We hire out prayer and festival equipment to temples, housing societies and street shrines, where it gets rough handling.
We need an automatic aarti machine: a tabletop player that strikes a small kettle drum, two bells and two gongs while people pray.

1. Volume is 1,500 a year. Aim for a works cost of 4,500 rupees each, without the mains adapter.
2. The instruments are real and really struck. After each blow they must be free to ring, and slow playing must sound nearly as loud as fast.
3. The user sets the tempo with one control, from 60 to 120 rounds of the rhythm a minute. The drum beats steadily; bells and gongs answer from left and right in turn.
4. It runs from our stock adapters: 12 V DC, 2 A, 5.5 x 2.1 mm plug. It may draw 12 W in play.
5. It fits our hire crates: 380 mm long, 230 mm wide and 230 mm high at most, and 4 kg at most.
6. It stands on a table, or hangs on two wall screws 50 mm apart with 3.5 mm shanks and 7 mm heads.
7. The drum takes the ready-made heads sold locally for 147 mm shells. Changing and tuning one needs only a spanner.
8. It plays an hour a day, 200 days a year, for two years, in incense smoke and up to 40 °C.
9. If somebody holds a striker, nothing may burn out.
10. Our depots change the drive or the electronics with hand tools and a soldering iron, without breaking any permanent joint.
11. It stands beside a shrine, so it should look gold or brass.
12. The maker is a small sheet-metal workshop that also moulds plastic. It can't pay for press dies, and fitters assemble everything by hand.

# The design

**What the brief asks of the mechanism**

Two years of hire at full tempo is 60 x 120 x 400 = 2.9 million rounds. The blow must not depend on tempo, and every striker must let go of its instrument. Those two needs shape the mechanism; the cost aim and the ban on press dies shape the pieces.

**One motor, six sprung strikers**

1. **One motor and one camshaft.** Six solenoids would need six coils, six drivers and a sequencer, and would give the depot six actuators to repair. One shaft keeps the rhythm by itself, which serves the cost aim.

2. **Springs strike; the shaft only cocks them.** A cam that pushed a hammer at the gong would move it half as fast at 60 turns as at 120, with a quarter of the energy. A released spring gives nearly the same blow at both.

3. **The drum takes most of the work.** Each stick's spring pulls 6 N at rest and stretches 8 mm more at 0.4 N/mm, which stores about 60 mJ. One turn holds six drum strokes, four bell strokes of about 22 mJ and four gong strokes of about 10 mJ: 490 mJ / 2π = 0.08 N m on average. With friction I take 0.1 N m, and an estimated 0.25 N m at the peaks.

4. **Two spur stages, 24.75:1.** The motor gives 0.025 N m at 3,000 rpm. At 90% efficiency the camshaft gets 0.025 x 24.75 x 0.9 = 0.56 N m, twice the peak, at 121 rpm. A single stage with a 12-tooth pinion would need 297 teeth, a 238 mm wheel at module 0.8 and taller than the crate. So 12:54 at module 0.8 drives 12:66 at module 1. The camshaft runs in two 608 ball bearings, the layshaft in oiled bronze bushes.

**Letting the instruments ring**

5. **Drum.** Six rollers on studs in the main gear press the two stick tails down in turn and slip off, so the gear needs no drum cams beside it. Each stick then lies on a rubber buffer with its ball 2 mm above the head. It flies on, strikes and comes back. The rod that carries the buffers is bolted in slots that set this gap.

6. **Gongs.** One cam on each side works both the gong lever and the bell lever. The bell needs a stroke of about 14 degrees, so the cam's scoops are deep: they would let the gong lever run to 95 degrees, while the plumb gong is met at 86. The hammer would lean on the gong and choke it. A preloaded torsion spring therefore stops the lever at 84 degrees, 2 mm short, and momentum does the rest. A pin in the cam holds the lever until the roller is over the scoop, so that it drops freely: 108 N mm x 0.066 rad = 7 mJ, or about 1 m/s at the striker.

7. **Bells.** The lever pulls a chain, which throws a rocker's striker up into the bell. The taut chain leaves it 5 degrees short, 27.5 x 0.087 = 2.4 mm, and it falls back by its own weight. The cams stand half a turn apart, so left and right answer each other.

**Plates, tower and drum**

8. **Side plates of 2 mm steel, laser cut and folded.** A moulded housing 270 mm long would need a large tool for 1,500 a year. The spigots of two hexagon rods, 6.94 mm in 7 mm reamed holes, set the plates to each other and so line up the shafts.

9. **A moulded tower of glass-filled nylon.** It carries the bells, the gong rail's bolts, the rocker arms and the stick springs. In sheet metal it would be several brackets to align by hand.

10. **Levers, rockers, cams and stays of the same nylon.** Each is shaped so that one mould serves both sides. Moulded bosses run greased on 6 mm steel posts and come off with a circlip.

11. **Drum.** A spun stainless bowl 147 mm across takes the bought head. Four bought hooks at 180 N give 4 x 180 / (π x 147) = 1.56 N/mm, set with a spanner.

12. **Rear cover, 1.5 mm.** Its two keyholes sit low, 32 mm above the table at the screws. With the mass taken at half the length, the hanging machine pulls on the two screw heads with 34.3 N x 170 / 32 = 182 N. The 1.5 mm sheet is meant to hold four times that.

**Electrics and repair**

13. A small board on the far plate sets the motor's speed from one knob. A resettable fuse in the motor's own loop holds 0.5 A, or 0.44 A at 40 °C, and trips at 1 A; play draws an estimated 0.34 A. The board also cuts the motor off when its current stays above 0.7 A for 2 seconds, until the machine is switched off. The three plugs have two, three and four pins, so they can't be swapped, and no wire crosses a moving joint.

14. The cover stays on when the motor or the board is changed. The guard comes off underneath, the board is unscrewed from outside, and a driver reaches the motor's screws through two 6 mm holes in the far plate. For gears and shafts the cover must come off, and rivets would have to be drilled out. So six M3 x 6 screws hold it, each with four turns of thread in the 2 mm side plate.

**Making**

- Laser, with folding where needed: side plates, cover, guard, rocker arms, gong rail, brass gongs. No press dies.
- Moulding: tower, can, housings, cams, levers, rockers and stick holders in PA6-GF30; rollers and lay wheel in acetal. Forks and striker bores need side slides.
- Turning: rods, posts, sticks and shafts. Metal gears are hobbed; the layshaft is also hardened and ground.
- Cold heading: roller pins and strikers.
- Bells are sand cast in brass and turned. The drum's hoop is welded from two halves.
- Gold paint, masked at threads, press seats, running fits and the bowl's rim, where the head slides. The bowl takes it over a primer for stainless steel, the zinc-plated hoop, hooks and lugs over one for zinc. Bells and gongs are polished.

**Assembly**

1. Fit banking pins, bushes, bearing housings and posts to both plates; motor to the near one, electrics to the far one.
2. Lay layshaft, camshaft, rest rod, guard with its two rods, and tie rod on the near plate. Fit the motor can, close with the far plate, plug in the motor and screw on the cover.
3. Set the tower with its bells on the plates and bolt it on together with the sticks' posts. Then fit stays, cams, torsion springs, levers, rockers, chains and the outer springs. Each gong lever goes on leaning back, so that its toe passes the cam.
4. Hang the gongs and set their rail on its nuts for the 2 mm gap.
5. Build and tension the drum, bolt it between the rail tips, and set the sticks' gap. Then run the machine and look that both hammers bank.

**Check against the brief**

- Cost: not costed. Before release it must be added up from quotes for 1,500 a year and set against the 4,500 rupees. The single motor, laser-cut flats, moulds shared by both sides and bought drum fittings serve it.
- Free ringing: to be tested. All strikers rest clear, but a gong still swinging from one blow may take the next one softly; if that is heard, the stays must stop it sooner. The check spring's margin is small, an estimated 135 against 108 N mm, so every machine gets a look that its hammers bank. If one leans on its gong, the check spring needs more preload.
- Even loudness: to be tested.
- Tempo: to be tested under load at both ends. The steady drum beat and the left and right order are met: the studs stand 60 degrees apart, the cams 180.
- Supply: met. The jack takes the 5.5 x 2.1 mm plug, and play draws an estimated 0.34 A x 12 V = 4 W of the 12 W allowed.
- Size: met, 342 x 209 x 208 mm in 380 x 230 x 230. Mass: met, about 3.5 kg of 4 by estimate.
- Table: met; the mass, taken at half the length, lies about 100 mm behind the front of the feet. Wall: the keyholes fit the screws, 50 mm apart with 8 mm openings and 4 mm slots. Strength is to be tested with a pull on the keyholes, which must prove the cover's screws too.
- Drum heads: fit and tuning are met. Changing one with only a spanner is to be tested: if the head won't come out from under the sticks, the drum must come off first. Its two end screws therefore have 8 mm hexagon heads; socket screws would need a hex key. They sit 9 - 2 = 7 mm above the side plates' feet, which leaves room for a ring spanner, about 13 mm across, but not for an open jaw. The hooks' nuts take 7 mm.
- Two years' use: to be tested, in incense smoke, at 40 °C and with the knocks of hire. The stick buffers are a wear part.
- Held striker: to be tested. At the slowest tempo a jam draws only about 1 A, just the fuse's trip current. The board's cut-out is there for this: its 0.7 A is twice play's 0.34 A and below the motor's rated 1 A. Before release the test must show that the motor still starts, and confirm or correct both the level and the 2 seconds.
- Repair: met. Gears and shafts take the longest: cover, strikers, cams, tower and far plate come off first, all held by screws, nuts and circlips. Motor and electronics have two nuisances. The near gong spring must be unhooked to free the can, and the motor's leads are soldered, because the plug won't pass the grommet. A spare motor must come with its pinion pressed on.
- Look: met on frame, strikers, bells and gongs. Met on the drum by paint: its bowl, hoop, hooks and lugs would otherwise show stainless steel and zinc. The hooks' nuts, the bells' bolts, nuts and washers, and the bar, strap and nut under the bowl are unpainted. They miss the look until they are brass plated.

design.py (build123d, millimetres) builds the pieces and their assembly, and ends with product, the parts list, where each made piece names the folder of its shop programs. Its other words: bodies: what moves as one, the first standing still; joins: how the copies of a body hold; joints: a tree, each at 0 in the pose drawn; stops: copies that meet at the end of a range; couples: gears, screws, belts and cables; followers: pushed along until they touch; springs: their two ends; cables: drawn only; order: each copy with the way it comes from, and how far; show: about six seconds of the product at work; bends: pressed aside as the other moves; yearly: how many are made in a year; spec: the ratings, loads, sizes and flows of such a product; drives: what moves each axis. Part 1 of 3:

FILE: design.py
"""Automatic aarti machine: one motor plays a kettle drum, two bells and two gongs.

x runs from the rail tips under the drum to the rear wall, y lies across (near side negative), z is up.
A pair of numbers is a place (x, z) on the side plates, and angles run from +x toward +z.
"""
import math

from build123d import *


NEAR, FAR = -1, 1
SIDES = (NEAR, FAR)
BASE = (Align.CENTER, Align.CENTER, Align.MIN)
TOP = (Align.CENTER, Align.CENTER, Align.MAX)
DRAFT, DIMPLE = 1, 0.6
PLAY = 0.2  # of moulded bosses on their pins, and end float
CLEAR = {3: 3.4, 4: 4.5, 5: 5.5}
CORE = {3: 2.5, 4: 3.3, 5: 4.2}
NUT = {4: (7, 3.2), 5: (8, 4.7)}  # ISO 4032: across flats, height
WASHER_D, PLAIN_WASHER_D, WASHER_T, SMALL_WASHER_T = 12.5, 10, 1, 0.8

# Side plates
PLATE_T, BEND_R = 2, 1.6
OUTER = 43
INNER = OUTER - PLATE_T
PLATE_L, PLATE_H, PLATE_R = 268.5, 101.5, 20
PLATE_FRONT, RAIL_H, RAIL_R = 114, 18, 4
FLANGE_Y, FLANGE_R, FLANGE_CUT = 60, 12, 14
FOLD_Z = PLATE_T + BEND_R
FINGER_W = 12
DRUM_SCREW, DRUM_SLOT = (7.5, 9), 4
REST_ROD, FRONT_ROD, LOW_ROD, TOP_ROD = (86.5, 61.5), (122, 10.5), (240, 10.5), (240, 96.5)
ROD_D, ROD_TAP, ROD_DRILL = 8, 12, 15
GUARD_RODS, GUARD_ROD_AF = (FRONT_ROD, LOW_ROD), 10  # hexagon bar
PILOT_HOLE, PILOT_L, PILOT_LEAD = 7, 1.7, 0.4  # the guard rods' spigots set the side plates to each other
PILOT_D = PILOT_HOLE - 0.06
GUARD_X, GUARD_W, GUARD_T = (116, 267), 80, 1.2  # closes the underside below the gears
GUARD_Z = LOW_ROD[1] - GUARD_ROD_AF / 2 - GUARD_T

# Cover
COVER_T, COVER_GAP, COVER_FRONT, COVER_FOOT = 1.5, 0.8, 152, 0.5  # its keyholes bear four times the hanging machine
COVER_Y = OUTER - COVER_GAP
RIVET_D, RIVET_HOLE, SCREW_EDGE, TAB_W = 3, 3.1, 4, 7
TOP_SCREW = (188, PLATE_H - SCREW_EDGE)
REAR_SCREWS = [(PLATE_L - SCREW_EDGE, z) for z in (23, 77.5)]
COVER_SCREWS = [TOP_SCREW, *REAR_SCREWS]  # M3, tapped into the side plates
KEY_Y, KEY_Z, KEY_D, KEY_W, KEY_RISE = 25, 23, 8, 4, 9

# Motor and gears
CAM_AT, MOTOR_AT = (188, 53.5), (246.5, 53.5)
MOTOR_D, MOTOR_L, MOTOR_BOSS, MOTOR_SCREWS, MOTOR_SHAFT = 31, 45, 13, 25, 3.175
MOTOR_SCREW_TURNS = (110, 290)  # clear of the lay wheel, so that the motor comes off by itself
DRIVER_HOLE = 6  # in the far plate, in line with each motor screw
FAST_MODULE, SLOW_MODULE, PINION_TEETH, LAY_TEETH, MAIN_TEETH = 0.8, 1, 12, 54, 66
SHIFT, BACKLASH = 0.35, 0.1
FAST_Y, FAST_W, PINION_W, PINION_BORE = 34, 6, 8, 3.15
MAIN_W, MAIN_HUB_D, MAIN_HUB_L, LAY_PINION_W = 8, 20, 9, 10
BUSH_BORE, BUSH_D, BUSH_FLANGE, BUSH_FLANGE_T = 6, 10, 14, 2  # ISO 2795 flanged bush
LAY_D, LAY_SEAT, LAY_FLAT, LAY_HUB_D, LAY_SHOULDER = 9.5, 8, 3, 13, 28
LAY_RIM = FAST_MODULE * LAY_TEETH / 2 - 4
LAY_END = INNER - BUSH_FLANGE_T - PLAY
JOURNAL = BUSH_BORE - 0.04
STUD_R, STUDS, STUD_ROLLER_D, STUD_PHASE = 24, 6, 10, 35
CAN_R, CAN_L, CAN_WALL, CAN_LIFT, CAN_FLANGE_R, CAN_FLANGE_T, CAN_BLEND = 19.7, 58, 1.5, 2.5, 21.7, 3, 1.5
EAR_X, EAR_L, EAR_JOGGLE = (-13.5, 3.5), 48, (30, 34)
LEAD_R, LEAD_TURN, LEAD_SLANT, LEAD_HOLE_D = 20.2, 60, 28, 6.5  # from the motor's axis
LEAD_WAY_W, LEAD_WAY_MOUTH, LEAD_WAY_H = 6, 1, 5  # a ramp under the can's flange and wall for the motor's leads

# Camshaft and cams
BEARING_BORE, BEARING_D, BEARING_W, BEARING_SEAT = 8, 22, 7, 21.92  # 608
HOUSING_BOLTS, HOUSING_T, HOUSING_R, HOUSING_EAR_D, SPIGOT_HOLE = 18, 3, 13.2, 14, 14
SPIGOT_D = SPIGOT_HOLE - 0.1
SHOULDER_Y = INNER - HOUSING_T - BEARING_W
SHAFT_D, SHAFT_FLAT, GEAR_FLAT_L, SHAFT_END_D, END_FLAT = 10, 4, 6, 6, 2.2
PIT_D, PIT_SEAT = 3.4, 0.55  # a 90 degree pit for the cam's set screw, and how deep its tip sits
CAM_Y, CAM_W, CAM_R, CAM_HUB_D, CAM_RIM, CAM_POCKET = 53, 9, 16, 10, 2.3, 2
CAM_SCREW_Z, CAM_DIMPLES = (CAM_W - CAM_POCKET) / 2, (-10, 6.7)
SCOOP_R, SCOOP_OUT, SCOOP_TURN, CAM_CORNER = 13, 23.7, 44, 1.5
NOSE = {NEAR: -87, FAR: 93}

# Posts, levers and rockers
POST_AF, PIN_D, POST_THREAD, POST_TIP, POST_HOLE = 8, 6, 8, 2.3, 5.2
CLIP_T, CLIP_GROOVE, CLIP_GROOVE_W = 0.7, 5.7, 0.8  # DIN 471, 6 mm
LEVER_Y, LEVER_T, BOSS_D, LEVER_BOSS = 48.5, 4, 12, 9
FORK_W, FORK_GAP, CHEEK_T, FORK_BRIDGE, FORK_DRAFT = 13, 9.8, 3.2, (10.5, 14), 0.6
HOOK_HOLE, HOOK_HOLE_D = (-8, 3.8), 2.6
ROLLER_R, ROLLER_W, AXLE_D, AXLE_HEAD_D, AXLE_HEAD_T = 9.5, 9.4, 5, 10.5, 3
FORK_H = LEVER_T + FORK_GAP + CHEEK_T
GONG_PIVOT, GONG_ARM, HAMMER, GONG_BAR_W, GONG_HOLES, GONG_DIMPLES = (170, 91), 25, 55, 10, (17, 25, 33), (11, 41)
HEAD_D, HEAD_L = 13.5, 12
STRIKER_D, STRIKER_RIM, STRIKER_DOME, STRIKER_SHANK, STRIKER_L, PRESS = 12.5, 1.2, 3.3, 6, 14.5, 0.06
BELL_PIVOT, BELL_ARM, BELL_EYE, BELL_BAR_W, BELL_HOLE, BELL_DIMPLE = (147, 40), 26.5, 60.5, 11, 13, 52
DIMPLE_D, BAR_DIMPLE_D, BOSS_DIMPLE, CHEEK_DIMPLE = 4, 3, 9, 14
JOGGLE, JOGGLE_X = 11, (18, 41)
LEVER_EYE_D, ROCKER_EYE_D, SMALL_HOLE = 2.2, 3.1, 2.5
ROCKER_PIVOT, ROCKER_EYE, ROCKER_HEAD, ROCKER_BOSS, ROCKER_UP, ROCKER_STRIKE = (85, 129), 14.5, 27.5, 10, 32, 42
ARM_Y, ARM_W, ARM_BOLT_Y, LONG_POST = 61, 12, 52, 10.5
ARM_T, ARM_BEND_R, ARM_WASHER_T = 2.5, 2, 0.5
# Each rocker arm is bolted in an upright slot of the tower, and is set so that the taut chain leaves the striker 2 to 3 clear of its bell
ARM_SLOT = (-2.5, 1.5)
ROCKER_Y = ARM_Y + LONG_POST + PLAY + ROCKER_BOSS / 2
LINKS, LINK_WIRE, LINK_W, CHAIN_RING_R, CHAIN_RING_WIRE = 12, 1.4, 4.8, 5, 1.2

# Gong hammers: a pin in the cam's back holds the lever by its toe until the roller is over a scoop, and lets it drop.
# The lever's peg banks on a preloaded check spring, with the striker 2 clear of the gong: it flies on, strikes, and is thrown back
TRIP_D, BANK_D, STOP_PIN_L, STOP_PIN_OUT, STOP_PIN_LEAD, STOP_PIN_PRESS = 3, 4, 10, 4.6, 0.3, 0.03  # ISO 8741
TRIP_R, TRIP_TURNS = 13, (0, 2 * SCOOP_TURN)  # ahead of the nose
TOE_ROOT, TOE_END, TOE_W, TOE_T, TOE_R = 18, 34.5, 21.5, 3, 0.5
GONG_COCKED, GONG_REST, GONG_FLOOR = 78.5, 84, 95.5  # on the trip pin, on the check spring, and with the roller on a scoop's floor
BANK_R, PEG_R, PEG_D, PEG_L = 13, 17.5, 3, 4.6
CHECK_WIRE, CHECK_R, CHECK_COILS, CHECK_PITCH, CHECK_BEND_R, CHECK_TIP = 1.2, 5.7, 3, 1.3, 2.5, 20  # EN 10270-1 DH
CHECK_LEAN, CHECK_PINCH = 12, 0.2  # the legs lean toward the coil's middle
CHECK_FREE = -46  # the free coil has less wrap than the fitted one: its legs are wound up past each other, and spring back onto the banking pin

# Drumsticks
STICK_PIVOT, STICK_Y, STICK_L, STICK_RISE = (119, 61.5), 21, 96, 22
BALL_D, STICK_D, NECK_R, SPIGOT_L = 17, 7, 20, 24
SOCKET_D, SOCKET_L, SOCKET_FLOOR, HOLDER_BOSS = 12, 42, 8, 12
SOCKET_CORE, SOCKET_DRILL = (4.6, 5.4), 26
TAIL_L, TAIL_W, TAIL_TURN, TAIL_HOOK = 43, 6, 12.5, (29, 3.5)
# Each holder lies on a rubber buffer on the rest rod: that holds the ball 2 clear of the head, and lets the blow through
# The rod's ends are bolted in upright slots, which set that gap by 3 either way
REST_SLOT, REST_NECK_D = 1.5, 7.2
REST_COVE_D, REST_COVE_R = 4.5, 12  # each buffer bridges a cove in its neck, and bends into it under the blow
BUFFER_D, BUFFER_BORE, BUFFER_L = 14, 7, 14  # rubber tube of 70 Shore A, stretched onto its neck; it gives 0.8 under the 6 N at rest
STICK_POST = INNER - STICK_Y - HOLDER_BOSS / 2 - PLAY
STICK_POST_TAP, STICK_POST_DRILL = 8, 10.5

# Tower
TOWER_FRONT, TOWER_REAR, WEB_T, LEG_T = 109, 127.5, 3, 3.5
LEG_X, WEB_X, LEG_Y = TOWER_FRONT + WEB_T, TOWER_REAR - WEB_T, OUTER + LEG_T
TOWER_Y, TOWER_FOOT, GUSSET_Z, WINDOW_Z, BRIDGE_Z, BRIDGE_T, BRIDGE_SLOPE = 56.5, 51, 71, 122, 135, 2.8, 3
UPRIGHT_Y, RIB_Y, RIB_T = (18, 36), 26.5, 2.8
RIB_FACES = (RIB_Y - RIB_T / 2, RIB_Y + RIB_T / 2)
WINDOW_R, LEG_DRAFT = 4, 0.6
ROOT_R, FOOT_ROOT_R = WEB_T / 2, WEB_T / 4  # inside corners; the smaller one passes the washer at each leg's foot
BAR_FRONT, BAR_Y, BAR_Z, TEETH, TOOTH_PITCH, TOOTH_R = 111.5, 82, (190.5, 206), 21, 7.5, 1.8
SPRING_BOLT, SPRING_BOLT_Y = (120, 91.5), 54.5
TOWER_DIMPLES = [(s * (RIB_Y - 1), BAR_Z[0] - 2.5) for s in SIDES]
BRIDGE_HOLE_X, BRIDGE_HOLE_D = 121.5, 4

# Bells and gongs
BELL_Y, BELL_Z, BELL_R, BELL_H, STEM_D, STEM_TOP, BELL_BOLT = 76.5, 149, 28, 40, 10, 53, 47.5
SADDLE_W, SADDLE_H, SADDLE_FLOOR, SADDLE_Z = 9, 1.8, 0.3, 192  # the stem's seat on the tower
BELL_X = WEB_X - SADDLE_FLOOR - STEM_D / 2
BELL_SKIRT, BELL_STEP = [(26.5, 5.5), (21, 14), (16.2, 24), (13.8, 35)], 0.5  # radius, height
BELL_INSIDE = [(23.8, 0), (22.4, 5), (17.8, 13.5), (13.4, 24), (11.2, 33.8)]
# The rail is set on its nuts so that each plumb gong hangs 2 before its hammer when that lies on its check spring
GONG_X, GONG_Y, GONG_Z, GONG_D, GONG_T = 162, 49, 151, 72, 2.5
RAIL_Z, RAIL_Y, RAIL_W, RAIL_T, RAIL_BOLT_Y, RAIL_BOLT_L = 197.5, 65.5, 12, 3, 23.5, 60
RING_R, RING_WIRE, RING_HOLE, RING_APART = 10.2, 1.6, 2.2, 13
RING_Z = RAIL_Z - RING_HOLE / 2 - math.sqrt((RING_R - RING_WIRE / 2) ** 2 - (RAIL_T / 2) ** 2)
GONG_HOLE_Z = RING_Z - RING_HOLE / 2 - math.sqrt((RING_R - RING_WIRE / 2) ** 2 - (GONG_T / 2) ** 2)
STAY_RIVET, STAY_TURN, STAY_W, STAY_T, STAY_UP, STAY_DOWN, STAY_PEG, STAY_DIMPLES = (146, 97), 110, 12.5, 4.5, 33, 7.5, 5, (-4.6, 23)
LEDGE_W = 3

# Drum, about its own axis: r outward, w up from the face of the head
DRUM_AT, DRUM_TILT = (8, 95), 22
SKIN_T, BOWL_R, BOWL_T, RIM_R = 0.3, 73.5, 1.2, 3
WAIST_R, WAIST_TURN, BELLY_R = 120, 14, 60
BOWL_DEPTH = SKIN_T + RIM_R + (WAIST_R - BELLY_R) * math.sin(math.radians(WAIST_TURN)) + BELLY_R
HOOP_R, HOOP_WIRE, FLESH_WIRE, SHELF_W = 77.5, 4, 4, -7
SKIN_FLARE, SKIN_WRAP = 4, 320  # the head's edge is rolled right round the flesh ring, and tucked in under its own collar
HOOP_W, FLESH_W = SHELF_W + HOOP_WIRE / 2, SHELF_W - SKIN_T - FLESH_WIRE / 2
LUGS, LUG_TURN, LUG_D, LUG_L = (45, 135, 225, 315), 10, 9, 19
LUG_EYE, LUG_SEAT, LUG_SEAT_D, LUG_TAP, LUG_DRILL = 14, 3.4, 8.5, 7, 9
LUG_PLATE_L, LUG_PLATE_W, LUG_PLATE_T, LUG_PLATE_R, LUG_PLATE_LIFT = 26, 12, 3, 110, 0.28  # inside the bowl, where it lies on its two long edges
# The head is tuned to 1.5 N/mm, about 320 Hz: 180 N on each hook, and 0.15 N m on its nut
HOOK_D, HOOK_BELOW, HOOK_ABOVE, HOOK_BEND_R, HOOK_NECK = 4, 29, 5, 4, 1
CLAW_T, CLAW_TIP, CLAW_W, CLAW_R, CLAW_CURL = 2, 1, 9, 2.2, 150
DRUM_BAR_D, STRAP_W, STRAP_T, DRUM_WASHER_T = 10, 20, 4, 1.5

# Springs: wire, outside diameter, coils, free length over the hooks
GONG_SPRING, BELL_SPRING, STICK_SPRING = (1, 11.5, 20.25, 43), (1, 11.5, 17.25, 40), (1, 9, 49.25, 65)

# Electrics on the far plate
JACK_AT, SWITCH_AT, POT_AT, BOARD_AT = (253, 15), (215, 17), (251, 78), (248.5, 48)
JACK_D, SWITCH_CUT, POT_BUSH, POT_PEG = 8, (19.2, 12.9), 7, 7.8
BOARD_W, BOARD_H, BOARD_T, BOARD_CORNER, BOARD_HOLES, STANDOFF_AF, STANDOFF_L = 35, 44, 1.6, 1.5, (27, 36), 5.5, 10
# No two plugs are alike. The supply's poles are its outer pins, so that a smaller plug that strays into its socket can't reach both
SOCKETS = {"supply": ((0, -17.5), 4), "motor": ((12.5, 7.5), 2), "tempo": ((-1.5, 17.5), 3)}  # place on the board, pins
WAYS = {name: pins for name, (_, pins) in SOCKETS.items()}
XH_PITCH, XH_H, PLUG_H = 2.5, 7, 10  # JST XH


def sin(a):
    return math.sin(math.radians(a))


def cos(a):
    return math.cos(math.radians(a))


def tan(a):
    return math.tan(math.radians(a))


def polar(p, r, a):
    return p[0] + r * cos(a), p[1] + r * sin(a)


def bearing_to(p, q):
    return math.degrees(math.atan2(q[1] - p[1], q[0] - p[0]))


def carried(pivot, turn, p):
    """Where the point p of a lever lies."""
    return polar(polar(pivot, p[0], turn), p[1], turn + 90)


def swing(pivot, arm, centre, radius, way):
    """The angle at which an arm's end lies on a circle."""
    d = math.dist(pivot, centre)
    return bearing_to(pivot, centre) + way * math.degrees(math.acos((arm**2 + d**2 - radius**2) / (2 * arm * d)))


def at(p, y):
    return Vector(p[0], y, p[1])


def facing(way, p, y, turn=0):
    """A place at p and y with its z along way * y and its x at the angle turn."""
    return Plane(at(p, y), x_dir=(cos(turn), 0, sin(turn)), z_dir=(0, way, 0)).location


def outside(side, p, out, turn=0):
    return facing(side, p, side * out, turn)


def inside(side, p, out, turn=0):
    return facing(-side, p, side * out, turn)


def lengthwise(way, x, y, z):
    return Plane((x, y, z), x_dir=(0, 0, 1), z_dir=(way, 0, 0)).location


# The gear train: each wheel is turned so that it meshes
FAST_CENTRES = FAST_MODULE * (PINION_TEETH + LAY_TEETH) / 2
SLOW_CENTRES = SLOW_MODULE * (PINION_TEETH + MAIN_TEETH) / 2
LAY_AT = polar(CAM_AT, SLOW_CENTRES, swing(CAM_AT, SLOW_CENTRES, MOTOR_AT, FAST_CENTRES, -1))


def meshing(p, turn, teeth, q, other):
    line = bearing_to(p, q)
    return line + 180 + 180 / other - (turn - line) * teeth / other


MAIN_TURN = NOSE[NEAR]
LAY_TURN = meshing(CAM_AT, MAIN_TURN, MAIN_TEETH, LAY_AT, PINION_TEETH)
MOTOR_TURN = meshing(LAY_AT, LAY_TURN, LAY_TEETH, MOTOR_AT, PINION_TEETH)
STUD_HOLES = [polar((0, 0), STUD_R, STUD_PHASE - MAIN_TURN + k * 360 / STUDS) for k in range(STUDS)]
STUD_PLACES = [(FAR if k % 2 == 0 else NEAR, polar(CAM_AT, STUD_R, STUD_PHASE + k * 360 / STUDS)) for k in range(STUDS)]

GONG_TURN = {NEAR: 180 + swing(GONG_PIVOT, GONG_ARM, CAM_AT, CAM_R + ROLLER_R, -1), FAR: GONG_REST}
BELL_TURN = {NEAR: 180 + swing(BELL_PIVOT, BELL_ARM, polar(CAM_AT, SCOOP_OUT, NOSE[NEAR] - SCOOP_TURN), SCOOP_R - ROLLER_R, 1),
             FAR: 180 + swing(BELL_PIVOT, BELL_ARM, CAM_AT, CAM_R + ROLLER_R, -1)}
GONG_ROLLER = {s: polar(GONG_PIVOT, -GONG_ARM, GONG_TURN[s]) for s in SIDES}
BELL_ROLLER = {s: polar(BELL_PIVOT, -BELL_ARM, BELL_TURN[s]) for s in SIDES}
STRIKER_FACE = {s: carried(GONG_PIVOT, GONG_TURN[s], (HAMMER, HEAD_L / 2)) for s in SIDES}
TRIP_PLACES = [(s, polar(CAM_AT, TRIP_R, NOSE[s] + turn)) for s in SIDES for turn in TRIP_TURNS]

# A check spring's legs stand out radially, one on each side of the banking pin; the peg plays between them, and rests on the rear one
CHECK_SPREAD = math.degrees(math.asin((BANK_D - CHECK_PINCH + CHECK_WIRE) / 2 / BANK_R))
BANK_TURN = 180 + GONG_REST + math.degrees(math.asin((PEG_D + CHECK_WIRE) / 2 / PEG_R)) - CHECK_SPREAD
BANK_AT = polar(GONG_PIVOT, BANK_R, BANK_TURN)
CHECK_Y = (OUTER + LEVER_Y) / 2
CHECK_RUN_OUT = math.degrees(math.asin(CHECK_BEND_R / (CHECK_R + CHECK_BEND_R)))
CHECK_WRAP = 360 * CHECK_COILS + 2 * (CHECK_SPREAD - CHECK_RUN_OUT)
CHECK_KNEE = 90 - math.degrees(math.atan(tan(CHECK_RUN_OUT) * cos(CHECK_LEAN)))
CHECK_LEG = CHECK_TIP - CHECK_BEND_R / tan(CHECK_RUN_OUT)

DOME_R = ((STRIKER_D / 2) ** 2 + STRIKER_DOME**2) / (2 * STRIKER_DOME)

# A gong swings forward until its lower edge meets the stay
GONG_HINGE = (GONG_X + RAIL_T / 2, RAIL_Z - RING_HOLE / 2)  # the rings rock on the rear edges of their holes
GONG_EDGE = (GONG_X - GONG_T / 2, GONG_Z - GONG_D / 2)
STAY_OFF = math.dist(GONG_HINGE, STAY_RIVET) * sin(STAY_TURN - bearing_to(STAY_RIVET, GONG_HINGE)) - STAY_W / 2
GONG_SWING = bearing_to(GONG_HINGE, GONG_EDGE) + 180 - STAY_TURN + math.degrees(math.asin(STAY_OFF / math.dist(GONG_HINGE, GONG_EDGE)))

# A stick flies on from its rest to the head
BALL_AT = polar(STICK_PIVOT, -STICK_L, -STICK_RISE)
STICK_STRIKE = math.degrees((math.dist(DRUM_AT, BALL_AT) * sin(bearing_to(DRUM_AT, BALL_AT) + DRUM_TILT) - BALL_D / 2) / STICK_L)

# The chains join the levers' eyes to the rockers'
LEVER_EYE = {s: polar(BELL_PIVOT, BELL_EYE, BELL_TURN[s]) for s in SIDES}
LEVER_EYE_Y = LEVER_Y + JOGGLE + LEVER_T / 2
CHAIN_SPAN = math.dist(LEVER_EYE[NEAR], polar(ROCKER_PIVOT, -ROCKER_EYE, ROCKER_UP))
ROCKER_TURN = {NEAR: ROCKER_UP, FAR: 180 + swing(ROCKER_PIVOT, ROCKER_EYE, LEVER_EYE[FAR], CHAIN_SPAN, -1)}
CHAIN_ENDS = {s: (at(LEVER_EYE[s], s * LEVER_EYE_Y), at(polar(ROCKER_PIVOT, -ROCKER_EYE, ROCKER_TURN[s]), s * ROCKER_Y)) for s in SIDES}
CHAIN_L = (CHAIN_ENDS[NEAR][1] - CHAIN_ENDS[NEAR][0]).length
ROCKER_RATIO = (ROCKER_TURN[NEAR] - ROCKER_TURN[FAR]) / (BELL_TURN[NEAR] - BELL_TURN[FAR])
CHAIN_RATIO = {NEAR: -0.307, FAR: -0.287}  # the chain's sway to the rocker's turn
BELL_STRIKE = BELL_TURN[NEAR] + (ROCKER_STRIKE - ROCKER_UP) / ROCKER_RATIO
LINKS_FROM = 2 * CHAIN_RING_R - CHAIN_RING_WIRE / 2
LINK_PITCH = (CHAIN_L - 2 * LINKS_FROM) / LINKS


def hooked(bolt, y, hole, hole_y, wire):
    """The ends of a spring that is hooked round an M5 bolt and into a lever."""
    line = bearing_to(bolt, hole)
    return at(polar(bolt, -2.5 - wire / 2, line), y), at(polar(hole, -0.3, line), hole_y)


HOOK_Y, HOOK_LEVER_Y = SPRING_BOLT_Y - 1, LEVER_Y + LEVER_T / 2
REAR_HOOK = (HOOK_HOLE[0], -HOOK_HOLE[1])
GONG_SPRING_ENDS = {s: hooked(TOP_ROD, s * HOOK_Y, carried(GONG_PIVOT, GONG_TURN[s], REAR_HOOK), s * HOOK_LEVER_Y, GONG_SPRING[0]) for s in SIDES}
BELL_SPRING_ENDS = {s: hooked(SPRING_BOLT, s * HOOK_Y, carried(BELL_PIVOT, BELL_TURN[s], REAR_HOOK), s * HOOK_LEVER_Y, BELL_SPRING[0]) for s in SIDES}
STICK_HOOK = carried(STICK_PIVOT, TAIL_TURN - STICK_RISE, TAIL_HOOK)
STICK_SPRING_ENDS = {s: (Vector(WEB_X + 0.2, s * (STICK_Y - 7), BRIDGE_Z + 1.8), at(STICK_HOOK, s * STICK_Y)) for s in SIDES}

# The drum's hooks rise from the lugs and lean in to the hoop
WAIST_AT = (BOWL_R - WAIST_R, -SKIN_T - RIM_R)
LUG_FOOT = polar(WAIST_AT, WAIST_R, -LUG_TURN)
HOOK_AT = polar(LUG_FOOT, LUG_EYE, -LUG_TURN)
HOOK_BEND_AT = (HOOK_AT[0] - HOOK_BEND_R, HOOK_AT[1] + HOOK_ABOVE)
CLAW_AT = (HOOP_R - 0.1, HOOP_W + HOOP_WIRE / 2 - CLAW_R)
HOOK_OFFSET = HOOK_BEND_R - CLAW_R - CLAW_T / 2
HOOK_LEAN = bearing_to(HOOK_BEND_AT, CLAW_AT) - math.degrees(math.acos(HOOK_OFFSET / math.dist(HOOK_BEND_AT, CLAW_AT)))
CLAW_L = math.sqrt(math.dist(HOOK_BEND_AT, CLAW_AT) ** 2 - HOOK_OFFSET**2) - HOOK_NECK
DRUM = Location(at(DRUM_AT, 0), (0, DRUM_TILT, 0))
BAR_ON_DRUM = (DRUM.inverse() * Pos(at(DRUM_SCREW, 0))).position
STRAP_L = BAR_ON_DRUM.X - DRUM_BAR_D / 2


def revolved(*outline):
    """A turned body about z from corners (radius, z)."""
    with BuildPart() as body:
        with BuildSketch(Plane.XZ):
            Polygon(*outline, align=None)
        revolve(axis=Axis.Z)
    return body.part


def corners_at(sketch, *places):
    return [min(sketch.vertices(), key=lambda v: math.dist((v.X, v.Y), p)) for p in places]


def gear_outline(module, teeth, shift):
    """Involute teeth of 20 degrees, the first on +x."""
    pitch = module * teeth / 2
    base, root, tip = pitch * cos(20), pitch + module * (shift - 1.25), pitch + module * (shift + 1)
    involute = lambda r: math.sqrt((r / base) ** 2 - 1) - math.acos(base / r)
    half = lambda r: math.degrees((module * (math.pi / 2 + 2 * shift * tan(20)) - BACKLASH) / (2 * pitch) + involute(pitch) - involute(r))
    low = max(base, root)
    radii = [low + (tip - low) * f for f in (0, 0.15, 0.4, 0.7, 1)]
    edges = []
    for k in range(teeth):
        a = k * 360 / teeth
        spot = lambda r, turn: polar((0, 0), r, a + turn)
        for way in (-1, 1):
            edges.append(Edge.make_spline([Vector(spot(r, way * half(r))) for r in radii]))
            if root < base:
                edges.append(Edge.make_line(spot(root, way * half(low)), spot(low, way * half(low))))
        edges.append(Edge.make_three_point_arc(spot(tip, -half(tip)), spot(tip, 0), spot(tip, half(tip))))
        edges.append(Edge.make_three_point_arc(spot(root, half(low)), spot(root, 180 / teeth), spot(root, 360 / teeth - half(low))))
    return Face(Wire(edges))


# ---------------------------------------------------------------- frame

HOUSING_HOLES = [polar(CAM_AT, HOUSING_BOLTS, a) for a in (90, -90)]
MOTOR_HOLES = [polar(MOTOR_AT, MOTOR_SCREWS / 2, a) for a in MOTOR_SCREW_TURNS]
LEAD_HOLE = polar(MOTOR_AT, LEAD_R, LEAD_TURN)
REAMED = {FAR: [(SPIGOT_HOLE, CAM_AT), (BUSH_D, LAY_AT), *[(PILOT_HOLE, p) for p in GUARD_RODS], (BANK_D, BANK_AT)]}  # the shafts' centres, the pilots and the banking pin
REAMED[NEAR] = [*REAMED[FAR], (MOTOR_BOSS, MOTOR_AT)]
STANDOFFS = [(BOARD_AT[0] + i * BOARD_HOLES[0] / 2, BOARD_AT[1] + k * BOARD_HOLES[1] / 2) for i in (-1, 1) for k in (-1, 1)]


def plate_wall(side):
    """The upright part of a side plate, above its fold."""
    low, high = REST_ROD[1] - FINGER_W / 2, REST_ROD[1] + FINGER_W / 2
    with BuildSketch() as wall:
        Polygon((0, FOLD_Z), (PLATE_L, FOLD_Z), (PLATE_L, PLATE_H), (PLATE_FRONT, PLATE_H), (PLATE_FRONT, high), (REST_ROD[0], high),
                (REST_ROD[0], low), (PLATE_FRONT, low), (PLATE_FRONT, RAIL_H), (0, RAIL_H), align=None)
        fillet(corners_at(wall, (PLATE_L, PLATE_H)), PLATE_R)
        fillet(corners_at(wall, (0, RAIL_H), (PLATE_FRONT, RAIL_H)), RAIL_R)
        with Locations(REST_ROD):
            Circle(FINGER_W / 2)
        with Locations(polar(DRUM_SCREW, DRUM_SLOT / 2, 90)):
            SlotCenterToCenter(DRUM_SLOT, CLEAR[5], rotation=90, mode=Mode.SUBTRACT)
        with Locations(REST_ROD):
            SlotCenterToCenter(REST_SLOT, CLEAR[5], rotation=90, mode=Mode.SUBTRACT)
        holes = [(CLEAR[5], [TOP_ROD, *HOUSING_HOLES, STICK_PIVOT, SPRING_BOLT]), (POST_HOLE, [GONG_PIVOT, BELL_PIVOT]), *[(d, [p]) for d, p in REAMED[side]],
                 (3, COVER_SCREWS), (RIVET_HOLE, [STAY_RIVET, polar(STAY_RIVET, -STAY_PEG, STAY_TURN)])]
        if side == NEAR:
            holes += [(CLEAR[3], MOTOR_HOLES), (LEAD_HOLE_D, [LEAD_HOLE])]
        else:
            holes += [(JACK_D + 0.2, [JACK_AT]), (POT_BUSH + 0.2, [POT_AT]), (3, [polar(POT_AT, POT_PEG, 180)]), (CLEAR[3], STANDOFFS), (DRIVER_HOLE, MOTOR_HOLES)]
            with Locations(SWITCH_AT):
                Rectangle(*SWITCH_CUT, mode=Mode.SUBTRACT)
        for d, places in holes:
            with Locations(*places):
                Circle(d / 2, mode=Mode.SUBTRACT)
    return wall.sketch


def plate_flange():
    """The foot of a side plate in plan, from its fold outward."""
    width = FLANGE_Y - OUTER - BEND_R
    with BuildSketch() as flange:
        Polygon((0, 0), (0, -5), (FLANGE_CUT, -width), (PLATE_L, -width), (PLATE_L, 0), align=None)
        fillet(corners_at(flange, (PLATE_L, -width)), FLANGE_R)
        fillet(corners_at(flange, (FLANGE_CUT, -width)), RAIL_R)
    return flange.sketch


def side_plate(side):
    with BuildPart() as plate:
        extrude(Plane.XZ.offset(INNER) * plate_wall(side), PLATE_T, dir=(0, -1, 0))
        extrude(Pos(0, -OUTER - BEND_R) * plate_flange(), PLATE_T, dir=(0, 0, 1))
        with BuildSketch(Plane.YZ):
            with Locations((-OUTER - BEND_R, FOLD_Z)):
                Circle(FOLD_Z)
                Circle(BEND_R, mode=Mode.SUBTRACT)
                Rectangle(FOLD_Z, FOLD_Z, align=(Align.MIN, Align.MAX), mode=Mode.INTERSECT)
        extrude(amount=PLATE_L)
        if side == FAR:
            mirror(about=Plane.XZ, mode=Mode.REPLACE)
    return plate.part


def make_near_plate():
    return side_plate(NEAR)


def make_far_plate():
    return side_plate(FAR)


def cover_tab():
    """A screw tab; the cover's edge runs along x, with its underside at z = 0."""
    with BuildPart() as tab:
        with BuildSketch(Plane.YZ):
            with Locations((0, -COVER_GAP)):
                Circle(COVER_GAP + COVER_T)
                Circle(COVER_GAP, mode=Mode.SUBTRACT)
                Rectangle(TAB_W, TAB_W, align=Align.MIN, mode=Mode.INTERSECT)
        extrude(amount=TAB_W / 2, both=True)
        with BuildSketch(Plane.XZ.offset(-COVER_GAP)):
            with Locations((0, -COVER_GAP - SCREW_EDGE)):
                Rectangle(TAB_W, SCREW_EDGE, align=(Align.CENTER, Align.MIN))
                Circle(TAB_W / 2)
                Circle(CLEAR[3] / 2, mode=Mode.SUBTRACT)
        extrude(amount=-COVER_T)
    return tab.part


def make_cover():
    rear, top = PLATE_L + COVER_GAP, PLATE_H + COVER_GAP
    with BuildPart() as cover:
        with BuildSketch(Plane.XZ) as section:
            Polygon((COVER_FRONT, top), (rear, top), (rear, COVER_FOOT), (rear + COVER_T, COVER_FOOT), (rear + COVER_T, top + COVER_T), (COVER_FRONT, top + COVER_T), align=None)
            fillet(corners_at(section, (rear + COVER_T, top + COVER_T)), PLATE_R + COVER_GAP + COVER_T)
            fillet(corners_at(section, (rear, top)), PLATE_R + COVER_GAP)
        extrude(amount=COVER_Y, both=True)
        tab = cover_tab()
        for s in SIDES:
            with Locations(Plane((TOP_SCREW[0], s * COVER_Y, top), x_dir=(s, 0, 0), z_dir=(0, 0, 1)),
                           *[Plane((rear, s * COVER_Y, z), x_dir=(0, 0, -s), z_dir=(1, 0, 0)) for _, z in REAR_SCREWS]):
                add(tab)
        with BuildSketch(Plane.YZ.offset(rear)):
            with Locations((-KEY_Y, KEY_Z), (KEY_Y, KEY_Z)):
                Circle(KEY_D / 2)
                with Locations((0, KEY_RISE / 2)):
                    SlotCenterToCenter(KEY_RISE, KEY_W, rotation=90)
        extrude(amount=COVER_T, mode=Mode.SUBTRACT)
    return cover.part


def tapped_end():
    with BuildPart() as hole:
        Cylinder(5 / 2, ROD_TAP, align=TOP)
        Cylinder(CORE[5] / 2, ROD_DRILL, align=TOP)
    return hole.part


def tapped_rod(d):
    with BuildPart() as rod:
        Cylinder(d / 2, 2 * INNER)
        chamfer(rod.edges().filter_by(GeomType.CIRCLE), 0.3)
        with Locations(Plane.XY.offset(INNER), -Plane.XY.offset(-INNER)):
            add(tapped_end(), mode=Mode.SUBTRACT)
    return rod.part


def make_tie_rod():
    return tapped_rod(ROD_D)


def make_rest_rod():
    """A tie rod with a neck under each stick, which keeps its buffer in place, and a cove in each neck."""
    with BuildPart() as rod:
        add(tapped_rod(ROD_D))
        with Locations(*[(0, 0, s * STICK_Y - BUFFER_L / 2) for s in SIDES]):
            add(annulus(REST_NECK_D, 2 * ROD_D, BUFFER_L), mode=Mode.SUBTRACT)
        with Locations(*[(0, 0, s * STICK_Y) for s in SIDES]):
            Torus(REST_COVE_D / 2 + REST_COVE_R, REST_COVE_R, mode=Mode.SUBTRACT)
    return rod.part


PILOT_END = INNER + PILOT_L


def make_guard_rod():
    """A spigot at each end; the guard is screwed to the flat that faces -y."""
    with BuildPart() as rod:
        Cylinder(PILOT_D / 2, 2 * PILOT_END)
        chamfer(rod.edges().filter_by(GeomType.CIRCLE), PILOT_LEAD)
        with BuildSketch():
            RegularPolygon(GUARD_ROD_AF / 2, 6, major_radius=False)
        extrude(amount=INNER, both=True)
        with Locations(Plane.XY.offset(PILOT_END), -Plane.XY.offset(-PILOT_END)):
            add(tapped_end(), mode=Mode.SUBTRACT)
        Cylinder(4 / 2, 2 * GUARD_ROD_AF, rotation=(90, 0, 0), mode=Mode.SUBTRACT)
    return rod.part


def make_gear_guard():
    with BuildPart() as guard:
        with BuildSketch():
            with Locations((sum(GUARD_X) / 2, 0)):
                RectangleRounded(GUARD_X[1] - GUARD_X[0], GUARD_W, RAIL_R)
            with Locations(*[(x, 0) for x, _ in GUARD_RODS]):
                Circle(CLEAR[4] / 2, mode=Mode.SUBTRACT)
        extrude(amount=GUARD_T)
    return guard.part


def make_stick_buffer():
    with BuildPart() as buffer:
        Cylinder(BUFFER_D / 2, BUFFER_L)
        Hole(BUFFER_BORE / 2)
    return buffer.part


def edges_at(part, *places):
    """The edges through these places, on both sides of the machine."""
    return [min(part.edges(), key=lambda e: e.distance_to((x, s * y, z))) for x, y, z in places for s in (SIDES if y else (FAR,))]


def tower_legs():
    """The front web, with the legs' cheeks and the bridge's deck behind it."""
    reach, ceiling, top = TOWER_REAR - LEG_X, BRIDGE_Z - BRIDGE_T, BRIDGE_Z + BRIDGE_T
    with BuildSketch() as window:
        with Locations((0, WINDOW_Z)):
            RectangleRounded(2 * OUTER, WINDOW_Z, WINDOW_R, align=(Align.CENTER, Align.MAX))
    with BuildPart() as legs:
        with BuildSketch(Plane.YZ.offset(TOWER_FRONT)):
            half = [(LEG_Y + ROOT_R, TOWER_FOOT), (TOWER_Y, GUSSET_Z - 2), (TOWER_Y, top)]
            Polygon(*half, *[(-y, z) for y, z in reversed(half)], align=None)
            with Locations(*[(s * ARM_BOLT_Y, ROCKER_PIVOT[1] + sum(ARM_SLOT) / 2) for s in SIDES]):
                SlotCenterToCenter(ARM_SLOT[1] - ARM_SLOT[0], CLEAR[4], rotation=90, mode=Mode.SUBTRACT)
        extrude(amount=WEB_T)
        # Cheeks and deck, rounded where they meet each other and the web
        for x, less in ((LEG_X, 0), (TOWER_REAR, reach * tan(LEG_DRAFT))):
            with BuildSketch(Plane.YZ.offset(x)):
                half = [(OUTER + less, ceiling + less), (OUTER + less, TOWER_FOOT + less), (LEG_Y - less, TOWER_FOOT + less), (LEG_Y - less, top)]
                Polygon(*half, *[(-y, z) for y, z in reversed(half)], align=None)
        loft(ruled=True)
        fillet(edges_at(legs, (LEG_X, 0, ceiling), (LEG_X, OUTER, WINDOW_Z), (WEB_X, OUTER, ceiling)), ROOT_R)
        # The window for the sticks
        extrude(Plane.YZ.offset(LEG_X) * window.sketch, reach, taper=-LEG_DRAFT, mode=Mode.SUBTRACT)
        extrude(Plane.YZ.offset(LEG_X) * window.sketch, -WEB_T, mode=Mode.SUBTRACT)
        # Gussets, and the legs' outer roots above and below them
        for s in SIDES:
            for x, out, t in ((LEG_X, TOWER_Y, RIB_T), (WEB_X, LEG_Y, RIB_T - 0.5)):
                with BuildSketch(Plane.YZ.offset(x)):
                    with Locations((s * (out + LEG_Y - 1) / 2, GUSSET_Z)):
                        Rectangle(out - LEG_Y + 1, t)
            loft(ruled=True)
        fillet(edges_at(legs, (LEG_X, LEG_Y, WINDOW_Z), (LEG_X, ARM_BOLT_Y, GUSSET_Z + RIB_T / 2)), ROOT_R)
        fillet(edges_at(legs, (LEG_X, LEG_Y, STICK_PIVOT[1])), FOOT_ROOT_R)
        # The deck's top falls toward the front
        split(bisect_by=Plane((LEG_X, 0, BRIDGE_Z), z_dir=(-sin(BRIDGE_SLOPE), 0, cos(BRIDGE_SLOPE))), keep=Keep.BOTTOM)
    return legs.part


def tower_head():
    """The rear web of the uprights and the top bar, with the top flange and the uprights' ribs before it."""
    foot, soffit = BRIDGE_Z - 1, BAR_Z[1] - WEB_T
    with BuildPart() as head:
        with BuildSketch(Plane.YZ.offset(WEB_X)) as web:
            half = [(UPRIGHT_Y[0], BAR_Z[0]), (UPRIGHT_Y[0], foot), (UPRIGHT_Y[1], foot), (UPRIGHT_Y[1], BAR_Z[0]), (BAR_Y, BAR_Z[0]), (BAR_Y, BAR_Z[1])]
            Polygon(*half, *[(-y, z) for y, z in reversed(half)], align=None)
            fillet(corners_at(web, *[(s * y, BAR_Z[0]) for s in SIDES for y in (*UPRIGHT_Y, BAR_Y)]), 3)
            fillet(corners_at(web, *[(s * BAR_Y, BAR_Z[1]) for s in SIDES]), 1.5)
        extrude(amount=WEB_T)
        with BuildSketch(Plane.YZ.offset(WEB_X)):
            with Locations((0, BAR_Z[1] - WEB_T / 2)):
                Rectangle(2 * BAR_Y - 3, WEB_T)
            with Locations(*[(s * RIB_Y, foot) for s in SIDES]):
                Rectangle(RIB_T, BAR_Z[1] - BRIDGE_Z, align=(Align.CENTER, Align.MIN))
        extrude(amount=BAR_FRONT - WEB_X, taper=DRAFT)
        fillet(edges_at(head, *[(WEB_X, y, soffit) for y in (0, BELL_Y)], *[(WEB_X, y, BAR_Z[0]) for y in RIB_FACES], *[(BELL_X, y, soffit) for y in RIB_FACES]), ROOT_R)
    return head.part


def tower_moulding():
    """The tower as it leaves the mould, which opens along x."""
    with BuildPart() as tower:
        add(tower_legs())
        add(tower_head())
        # The uprights' feet on the deck
        deck = lambda x: BRIDGE_Z + (x - LEG_X) * tan(BRIDGE_SLOPE)
        fillet(edges_at(tower, *[(x, y, deck(x)) for x, faces in ((BELL_X, RIB_FACES), (WEB_X + WEB_T / 2, UPRIGHT_Y)) for y in faces]), RIB_T / 2)
        # Teeth of the top bar
        with Locations(*[lengthwise(-1, TOWER_REAR, (k - (TEETH - 1) / 2) * TOOTH_PITCH, BAR_Z[1] - 0.1) for k in range(TEETH)]):
            Cone(TOOTH_R, TOOTH_R - 0.3, TOWER_REAR - BAR_FRONT, align=BASE)
        # Saddles for the bells' stems
        with BuildSketch(Plane.XY.offset(SADDLE_Z)):
            with Locations(*[(WEB_X, s * BELL_Y) for s in SIDES]):
                Rectangle(SADDLE_H, SADDLE_W, align=(Align.MAX, Align.CENTER))
            with Locations(*[(BELL_X, s * BELL_Y) for s in SIDES]):
                Circle(STEM_D / 2, mode=Mode.SUBTRACT)
        extrude(amount=BAR_Z[1] - WEB_T / 2 - SADDLE_Z)
        # Bosses for the gong rail's bolts, and holes for the bells'
        with Locations(*[lengthwise(-1, WEB_X, s * RAIL_BOLT_Y, RAIL_Z) for s in SIDES]):
            Cone(5, 4.7, WEB_X - BAR_FRONT, align=BASE)
        with BuildSketch(Plane.YZ.offset(WEB_X)):
            with Locations(*[(s * RAIL_BOLT_Y, RAIL_Z) for s in SIDES]):
                Rectangle(7, BAR_Z[1] - RAIL_Z - 1, align=(Align.CENTER, Align.MIN))
        extrude(amount=BAR_FRONT - WEB_X, taper=DRAFT)
        with Locations(*[lengthwise(-1, BAR_FRONT, s * RAIL_BOLT_Y, RAIL_Z) for s in SIDES]):
            Cone(CLEAR[5] / 2 - 0.1, CLEAR[5] / 2 + 0.1, TOWER_REAR - BAR_FRONT, align=TOP, mode=Mode.SUBTRACT)
        with Locations(*[lengthwise(1, BELL_X, s * BELL_Y, BELL_Z + BELL_BOLT) for s in SIDES]):
            Cylinder(CLEAR[4] / 2, STEM_D, align=BASE, mode=Mode.SUBTRACT)
        with Locations(*[lengthwise(1, TOWER_REAR, y, z) for y, z in TOWER_DIMPLES]):
            Hole(DIMPLE_D / 2, DIMPLE)
    return tower.part


def make_tower():
    with BuildPart() as tower:
        add(tower_moulding())
        with Locations(*[outside(NEAR, p, 0) for p in (STICK_PIVOT, SPRING_BOLT)]):
            Cylinder(CLEAR[5] / 2, 2 * TOWER_Y, mode=Mode.SUBTRACT)
        with Locations(*[(BRIDGE_HOLE_X, STICK_SPRING_ENDS[s][0].Y, BRIDGE_Z) for s in SIDES]):
            Cylinder(BRIDGE_HOLE_D / 2, 10, mode=Mode.SUBTRACT)
    return tower.part


ARM_L = LEG_X - ROCKER_PIVOT[0]
ARM_GAP = 0.3  # to the leg's cheek, which keeps the arm from turning on its bolt
ARM_FOOT = ARM_Y - LEG_Y - ARM_GAP
ARM_CHAMFER = ROOT_R - ARM_GAP  # clears the radius in the leg's corner


def make_rocker_arm():
    """The leg lies along x, with the post's hole at the origin and its outer face at z = 0."""
    heel = ARM_L + ARM_T
    with BuildPart() as arm:
        with BuildSketch(Plane.XZ) as section:
            Polygon((0, 0), (0, -ARM_T), (ARM_L, -ARM_T), (ARM_L, -ARM_FOOT), (heel, -ARM_FOOT), (heel, 0), align=None)
            fillet(corners_at(section, (heel, 0)), ARM_BEND_R + ARM_T)
            fillet(corners_at(section, (ARM_L, -ARM_T)), ARM_BEND_R)
            chamfer(corners_at(section, (ARM_L, -ARM_FOOT)), ARM_CHAMFER)
        extrude(amount=ARM_W / 2, both=True)
        Cylinder(ARM_W / 2, ARM_T, align=TOP)
        Cylinder(POST_HOLE / 2, ARM_T, align=TOP, mode=Mode.SUBTRACT)
        with Locations(lengthwise(1, ARM_L, 0, ARM_BOLT_Y - ARM_Y)):
            Cylinder(CLEAR[4] / 2, ARM_T, align=BASE, mode=Mode.SUBTRACT)
    return arm.part

def make_gong_rail():
    with BuildPart() as rail:
        with BuildSketch():
            RectangleRounded(RAIL_W, 2 * RAIL_Y, 4)
            with GridLocations(0, 2 * RAIL_BOLT_Y, 1, 2):
                Circle(CLEAR[5] / 2, mode=Mode.SUBTRACT)
            with GridLocations(0, 2 * GONG_Y, 1, 2), GridLocations(0, 2 * RING_APART, 1, 2):
                Circle(RING_HOLE / 2, mode=Mode.SUBTRACT)
        extrude(amount=RAIL_T)
    return rail.part


def make_gong_stay():
    with BuildPart() as stay:
        with BuildSketch() as plan:
            with Locations((-STAY_DOWN, 0)):
                Rectangle(STAY_DOWN + STAY_UP + STAY_W / 2, STAY_W, align=(Align.MIN, Align.CENTER))
            fillet(plan.vertices().group_by(Axis.X)[-1], STAY_W / 2 - 0.5)
            fillet(plan.vertices().group_by(Axis.X)[0], 1.5)
        extrude(amount=STAY_T, taper=DRAFT)
        fillet(stay.edges().group_by(Axis.Z)[-1], 1)
        Hole(RIVET_HOLE / 2)
        for x, d in zip(STAY_DIMPLES, (SMALL_HOLE, DIMPLE_D)):
            with Locations((x, 0, STAY_T)):
                Hole(d / 2, DIMPLE)
        with Locations((-STAY_PEG, 0)):
            Cylinder(RIVET_D / 2 - 0.05, PLATE_T - PLAY, align=TOP)  # keeps it from turning
        with BuildSketch():  # a ledge that lies on the top edge of either side plate, and takes the gong's knocks
            apex, wing = (PLATE_H - STAY_RIVET[1]) / sin(STAY_TURN), STAY_W / 2 - 0.2
            edge = [(apex + abs(y) * tan(STAY_TURN - 90), y) for y in (-wing, 0, wing)]
            Polygon(*[(x + LEDGE_W, y) for x, y in edge], *reversed(edge), align=None)
        extrude(amount=-PLATE_T)
    return stay.part


def can_joggle(offset):
    """The underside of the can's flange, raised by offset, as (y, z)."""
    half = [(EAR_JOGGLE[0], CAN_LIFT + offset), (EAR_JOGGLE[1], offset), (2 * EAR_L, offset)]
    return [(-y, z) for y, z in reversed(half)] + half


def lead_way():
    """The room for the motor's leads, from the rim of the can's flange up to its inner wall."""
    wall, mouth = CAN_R - CAN_WALL - 0.2, CAN_LIFT + LEAD_WAY_MOUTH
    with BuildPart() as way:
        with BuildSketch(Plane.XZ.rotated((0, 0, LEAD_TURN))):
            Polygon((wall - 1, 0), (2 * CAN_R, 0), (2 * CAN_R, mouth), (LEAD_R, mouth), (wall, CAN_LIFT + LEAD_WAY_H), (wall - 1, CAN_LIFT + LEAD_WAY_H), align=None)
        extrude(amount=LEAD_WAY_W / 2, both=True)
    return way.part


def make_motor_can():
    end_r = CAN_R - CAN_L * tan(DRAFT)
    with BuildPart() as can:
        with BuildSketch() as plan:
            Circle(CAN_FLANGE_R)
            with Locations((sum(EAR_X) / 2, 0)):
                RectangleRounded(EAR_X[1] - EAR_X[0], 2 * EAR_L, 2)
            fillet([v for v in plan.vertices() if 10 < abs(v.Y) < CAN_FLANGE_R + 1], 14)
            with Locations(*[(x - MOTOR_AT[0], z - MOTOR_AT[1]) for x, z in (LOW_ROD, TOP_ROD)]):
                Circle(CLEAR[5] / 2, mode=Mode.SUBTRACT)
        extrude(amount=CAN_LIFT + CAN_FLANGE_T)
        with BuildSketch(Plane.YZ):
            Polygon(*can_joggle(0), *reversed(can_joggle(CAN_FLANGE_T)), align=None)
        extrude(amount=EAR_L, both=True, mode=Mode.INTERSECT)
        with Locations((0, 0, CAN_LIFT)):
            Cone(CAN_R, end_r, CAN_L - CAN_LIFT, align=BASE)
        fillet(can.edges().sort_by(Axis.Z)[-1], 2.5)
        fillet([e for e in can.edges().filter_by(GeomType.CIRCLE) if abs(e.radius - CAN_R) < 0.2 and e.arc_center.Z > CAN_LIFT + 1], CAN_BLEND)
        with BuildSketch(Plane.XZ) as room:
            corner = (end_r - CAN_WALL, CAN_L - CAN_WALL)
            Polygon((0, CAN_LIFT), (CAN_R, CAN_LIFT), (CAN_R - CAN_WALL, CAN_LIFT + CAN_WALL), corner, (0, corner[1]), align=None)
            fillet(corners_at(room, corner), 1)
        revolve(axis=Axis.Z, mode=Mode.SUBTRACT)
        add(lead_way(), mode=Mode.SUBTRACT)
    return can.part


# ---------------------------------------------------------------- drive

def bearing_housing(bore):
    """Takes a 608 bearing; z points inward from the side plate."""
    pocket = NUT[5][0] + PLAY
    with BuildPart() as housing:
        with BuildSketch():
            Circle(HOUSING_R)
            SlotCenterToCenter(2 * HOUSING_BOLTS, HOUSING_EAR_D)
        extrude(amount=HOUSING_T)
        with BuildSketch(Plane.XY.offset(HOUSING_T)):
            with GridLocations(2 * HOUSING_BOLTS, 0, 2, 1):
                Circle(6.5)
        extrude(amount=3, taper=DRAFT)
        with Locations((0, 0, HOUSING_T)):
            Cone(HOUSING_R, HOUSING_R - 0.2, BEARING_W, align=BASE)
            with GridLocations(2 * HOUSING_BOLTS, 0, 2, 1):
                add(hexagon(pocket, 4, 30), mode=Mode.SUBTRACT)
        Cylinder(SPIGOT_D / 2, PLATE_T - PLAY, align=TOP)
        seat, mouth = bore / 2, HOUSING_T + BEARING_W
        add(revolved((0, -PLATE_T), (5, -PLATE_T), (5, HOUSING_T - 0.8), (9, HOUSING_T - 0.8), (9, HOUSING_T), (seat, HOUSING_T), (seat, mouth - 0.5 - (BEARING_SEAT - bore) / 2), (BEARING_SEAT / 2 + 0.5, mouth), (0, mouth)), mode=Mode.SUBTRACT)
        with GridLocations(2 * HOUSING_BOLTS, 0, 2, 1):
            Hole(CLEAR[5] / 2)
    return housing.part


def make_bearing_housing():
    return bearing_housing(BEARING_SEAT)


def hexagon(af, height, turn=0):
    with BuildPart() as prism:
        with BuildSketch():
            RegularPolygon(af / 2, 6, major_radius=False, rotation=turn)
        extrude(amount=height)
    return prism.part


SHAFT_END = CAM_Y + CAM_W
GEAR_SCREW_Z = MAIN_W / 2 + MAIN_HUB_L / 2
CAMSHAFT_HALF = [(SHAFT_D / 2 - 0.01, SHOULDER_Y - PLAY - 0.3), (SHAFT_D / 2 - 0.3, SHOULDER_Y - PLAY), (BEARING_BORE / 2, SHOULDER_Y - PLAY), (BEARING_BORE / 2, CAM_Y - 0.5),
                 (BEARING_BORE / 2 - 0.5, CAM_Y), (SHAFT_END_D / 2, CAM_Y), (SHAFT_END_D / 2, SHAFT_END - 0.5), (SHAFT_END_D / 2 - 0.5, SHAFT_END), (0, SHAFT_END)]


def make_camshaft():
    """z points to the near side. The near cam's flat faces -x, the far cam's and the gear's +x."""
    with BuildPart() as shaft:
        add(revolved(*[(r, -z) for r, z in reversed(CAMSHAFT_HALF)], *CAMSHAFT_HALF))
        for way in (1, -1):
            with Locations((-way * (END_FLAT + 2), 0, way * (CAM_Y + CAM_W / 2))):
                Box(4, SHAFT_D, CAM_W, mode=Mode.SUBTRACT)
            with Locations(lengthwise(way, -way * END_FLAT, 0, way * (CAM_Y + CAM_SCREW_Z))):
                Cone(PIT_D / 2, 0, PIT_D / 2, align=BASE, mode=Mode.SUBTRACT)
        with Locations((SHAFT_FLAT + 2, 0, GEAR_SCREW_Z)):
            Box(4, SHAFT_D, GEAR_FLAT_L, mode=Mode.SUBTRACT)
    return shaft.part


def make_main_gear():
    with BuildPart() as gear:
        extrude(gear_outline(SLOW_MODULE, MAIN_TEETH, -SHIFT), MAIN_W / 2, both=True)
        Cylinder(MAIN_HUB_D / 2, MAIN_W / 2 + MAIN_HUB_L, align=BASE)
        chamfer(gear.edges().sort_by(Axis.Z)[-1], 0.5)
        Hole(SHAFT_D / 2)
        with Locations(*STUD_HOLES):
            Hole(5 / 2)
        with Locations(lengthwise(1, 0, 0, GEAR_SCREW_Z)):
            Cylinder(4 / 2, MAIN_HUB_D, align=BASE, mode=Mode.SUBTRACT)
    return gear.part


def layshaft_half(seat):
    """Corners (radius, z) from the pinion out to one end, with or without the lay wheel's seat."""
    body = [(LAY_D / 2, LAY_SHOULDER), (LAY_SEAT / 2, LAY_SHOULDER), (LAY_SEAT / 2, LAY_END - 0.4), (LAY_SEAT / 2 - 0.4, LAY_END)] if seat else [(LAY_D / 2, LAY_END - 0.4), (LAY_D / 2 - 0.4, LAY_END)]
    return [(LAY_D / 2, LAY_PINION_W / 2), *body, (JOURNAL / 2, LAY_END), (JOURNAL / 2, OUTER - 0.4), (JOURNAL / 2 - 0.4, OUTER), (0, OUTER)]


def make_layshaft():
    with BuildPart() as shaft:
        add(revolved(*[(r, -z) for r, z in reversed(layshaft_half(False))], *layshaft_half(True)))
        extrude(gear_outline(SLOW_MODULE, PINION_TEETH, SHIFT), LAY_PINION_W / 2, both=True)
        with Locations((LAY_FLAT, 0, LAY_SHOULDER)):
            Box(2, LAY_D, LAY_END - LAY_SHOULDER, align=(Align.MIN, Align.CENTER, Align.MIN), mode=Mode.SUBTRACT)
    return shaft.part


def make_lay_wheel():
    """Driven through the flat, and shut in between the layshaft's shoulder and the bush."""
    with BuildPart() as wheel:
        extrude(gear_outline(FAST_MODULE, LAY_TEETH, -SHIFT), FAST_W / 2, both=True)
        for way in (1, -1):
            add(revolved((0, way * 1.4), (LAY_RIM - 0.1, way * 1.4), (LAY_RIM, way * FAST_W / 2), (0, way * FAST_W / 2)), mode=Mode.SUBTRACT)
        add(revolved((0, LAY_SHOULDER - FAST_Y), (LAY_HUB_D / 2 - 0.2, LAY_SHOULDER - FAST_Y), (LAY_HUB_D / 2, 0), (LAY_HUB_D / 2 - 0.2, LAY_END - FAST_Y - PLAY), (0, LAY_END - FAST_Y - PLAY)))
        with BuildSketch():
            Circle((LAY_SEAT - PRESS) / 2)
            split(bisect_by=Plane.YZ.offset(LAY_FLAT), keep=Keep.BOTTOM)
        extrude(amount=LAY_END, both=True, mode=Mode.SUBTRACT)
    return wheel.part


def make_motor_pinion():
    with BuildPart() as pinion:
        extrude(gear_outline(FAST_MODULE, PINION_TEETH, SHIFT), PINION_W / 2, both=True)
        Hole(PINION_BORE / 2)
    return pinion.part


def make_stud_roller():
    with BuildPart() as roller:
        Cone(STUD_ROLLER_D / 2, STUD_ROLLER_D / 2 - 0.1, ROCKER_BOSS, align=BASE)
        Hole((PIN_D + PLAY) / 2)
    return roller.part


# ---------------------------------------------------------------- cams, levers and strikers

def cam_outline(less=0):
    """The nose points along +x."""
    with BuildSketch() as outline:
        Circle(CAM_R - less)
        with Locations(*[polar((0, 0), SCOOP_OUT, way * SCOOP_TURN) for way in (1, -1)]):
            Circle(SCOOP_R + less, mode=Mode.SUBTRACT)
        fillet([v for v in outline.vertices() if v.X > 0], max(CAM_CORNER - less, 0.4))
    return outline.sketch


TRIP_HOLES = [polar((0, 0), TRIP_R, turn) for turn in (-TRIP_TURNS[1], *TRIP_TURNS)]  # either side uses the nose's hole and the one that runs ahead of it


def cam_moulding():
    with BuildPart() as pocket:
        extrude(cam_outline(CAM_RIM), CAM_POCKET, taper=3)
        Cone(CAM_HUB_D / 2, CAM_HUB_D / 2 + 0.1, CAM_POCKET, align=BASE, mode=Mode.SUBTRACT)
    with BuildPart() as cam:
        extrude(cam_outline(), CAM_W, taper=0.6)
        with Locations(Location((0, 0, CAM_W), (180, 0, 0))):
            add(pocket.part, mode=Mode.SUBTRACT)
        with Locations(*[(x, 0, CAM_W - CAM_POCKET) for x in CAM_DIMPLES]):
            Hole(SMALL_HOLE / 2, DIMPLE)
        with BuildSketch() as back:  # cored from behind
            add(cam_outline(CAM_RIM))
            Circle(CAM_HUB_D / 2 + 0.5, mode=Mode.SUBTRACT)
            Rectangle(CAM_R, 6, align=(Align.MAX, Align.CENTER), mode=Mode.SUBTRACT)
            with Locations(*TRIP_HOLES):
                Circle(TRIP_D / 2 + CAM_RIM, mode=Mode.SUBTRACT)
        extrude(amount=CAM_W / 2, taper=DRAFT, mode=Mode.SUBTRACT)
        with Locations(*TRIP_HOLES):
            Cylinder(TRIP_D / 2, STOP_PIN_L - STOP_PIN_OUT, align=BASE, mode=Mode.SUBTRACT)
        with BuildSketch():
            Circle((SHAFT_END_D + PLAY) / 2)
            split(bisect_by=Plane.YZ.offset(-END_FLAT - PLAY / 2), keep=Keep.TOP)
        extrude(amount=CAM_W, mode=Mode.SUBTRACT)
        with Locations(lengthwise(-1, 0, 0, CAM_SCREW_Z)):
            Cylinder(CORE[3] / 2, CAM_R, align=BASE, mode=Mode.SUBTRACT)
    return cam.part


def make_cam():
    """The set screw comes in opposite the nose, into the pit in the shaft's flat."""
    with BuildPart() as cam:
        add(cam_moulding())
        with Locations(lengthwise(-1, 0, 0, CAM_SCREW_Z)):
            Cylinder(3 / 2, CAM_R, align=BASE, mode=Mode.SUBTRACT)
    return cam.part
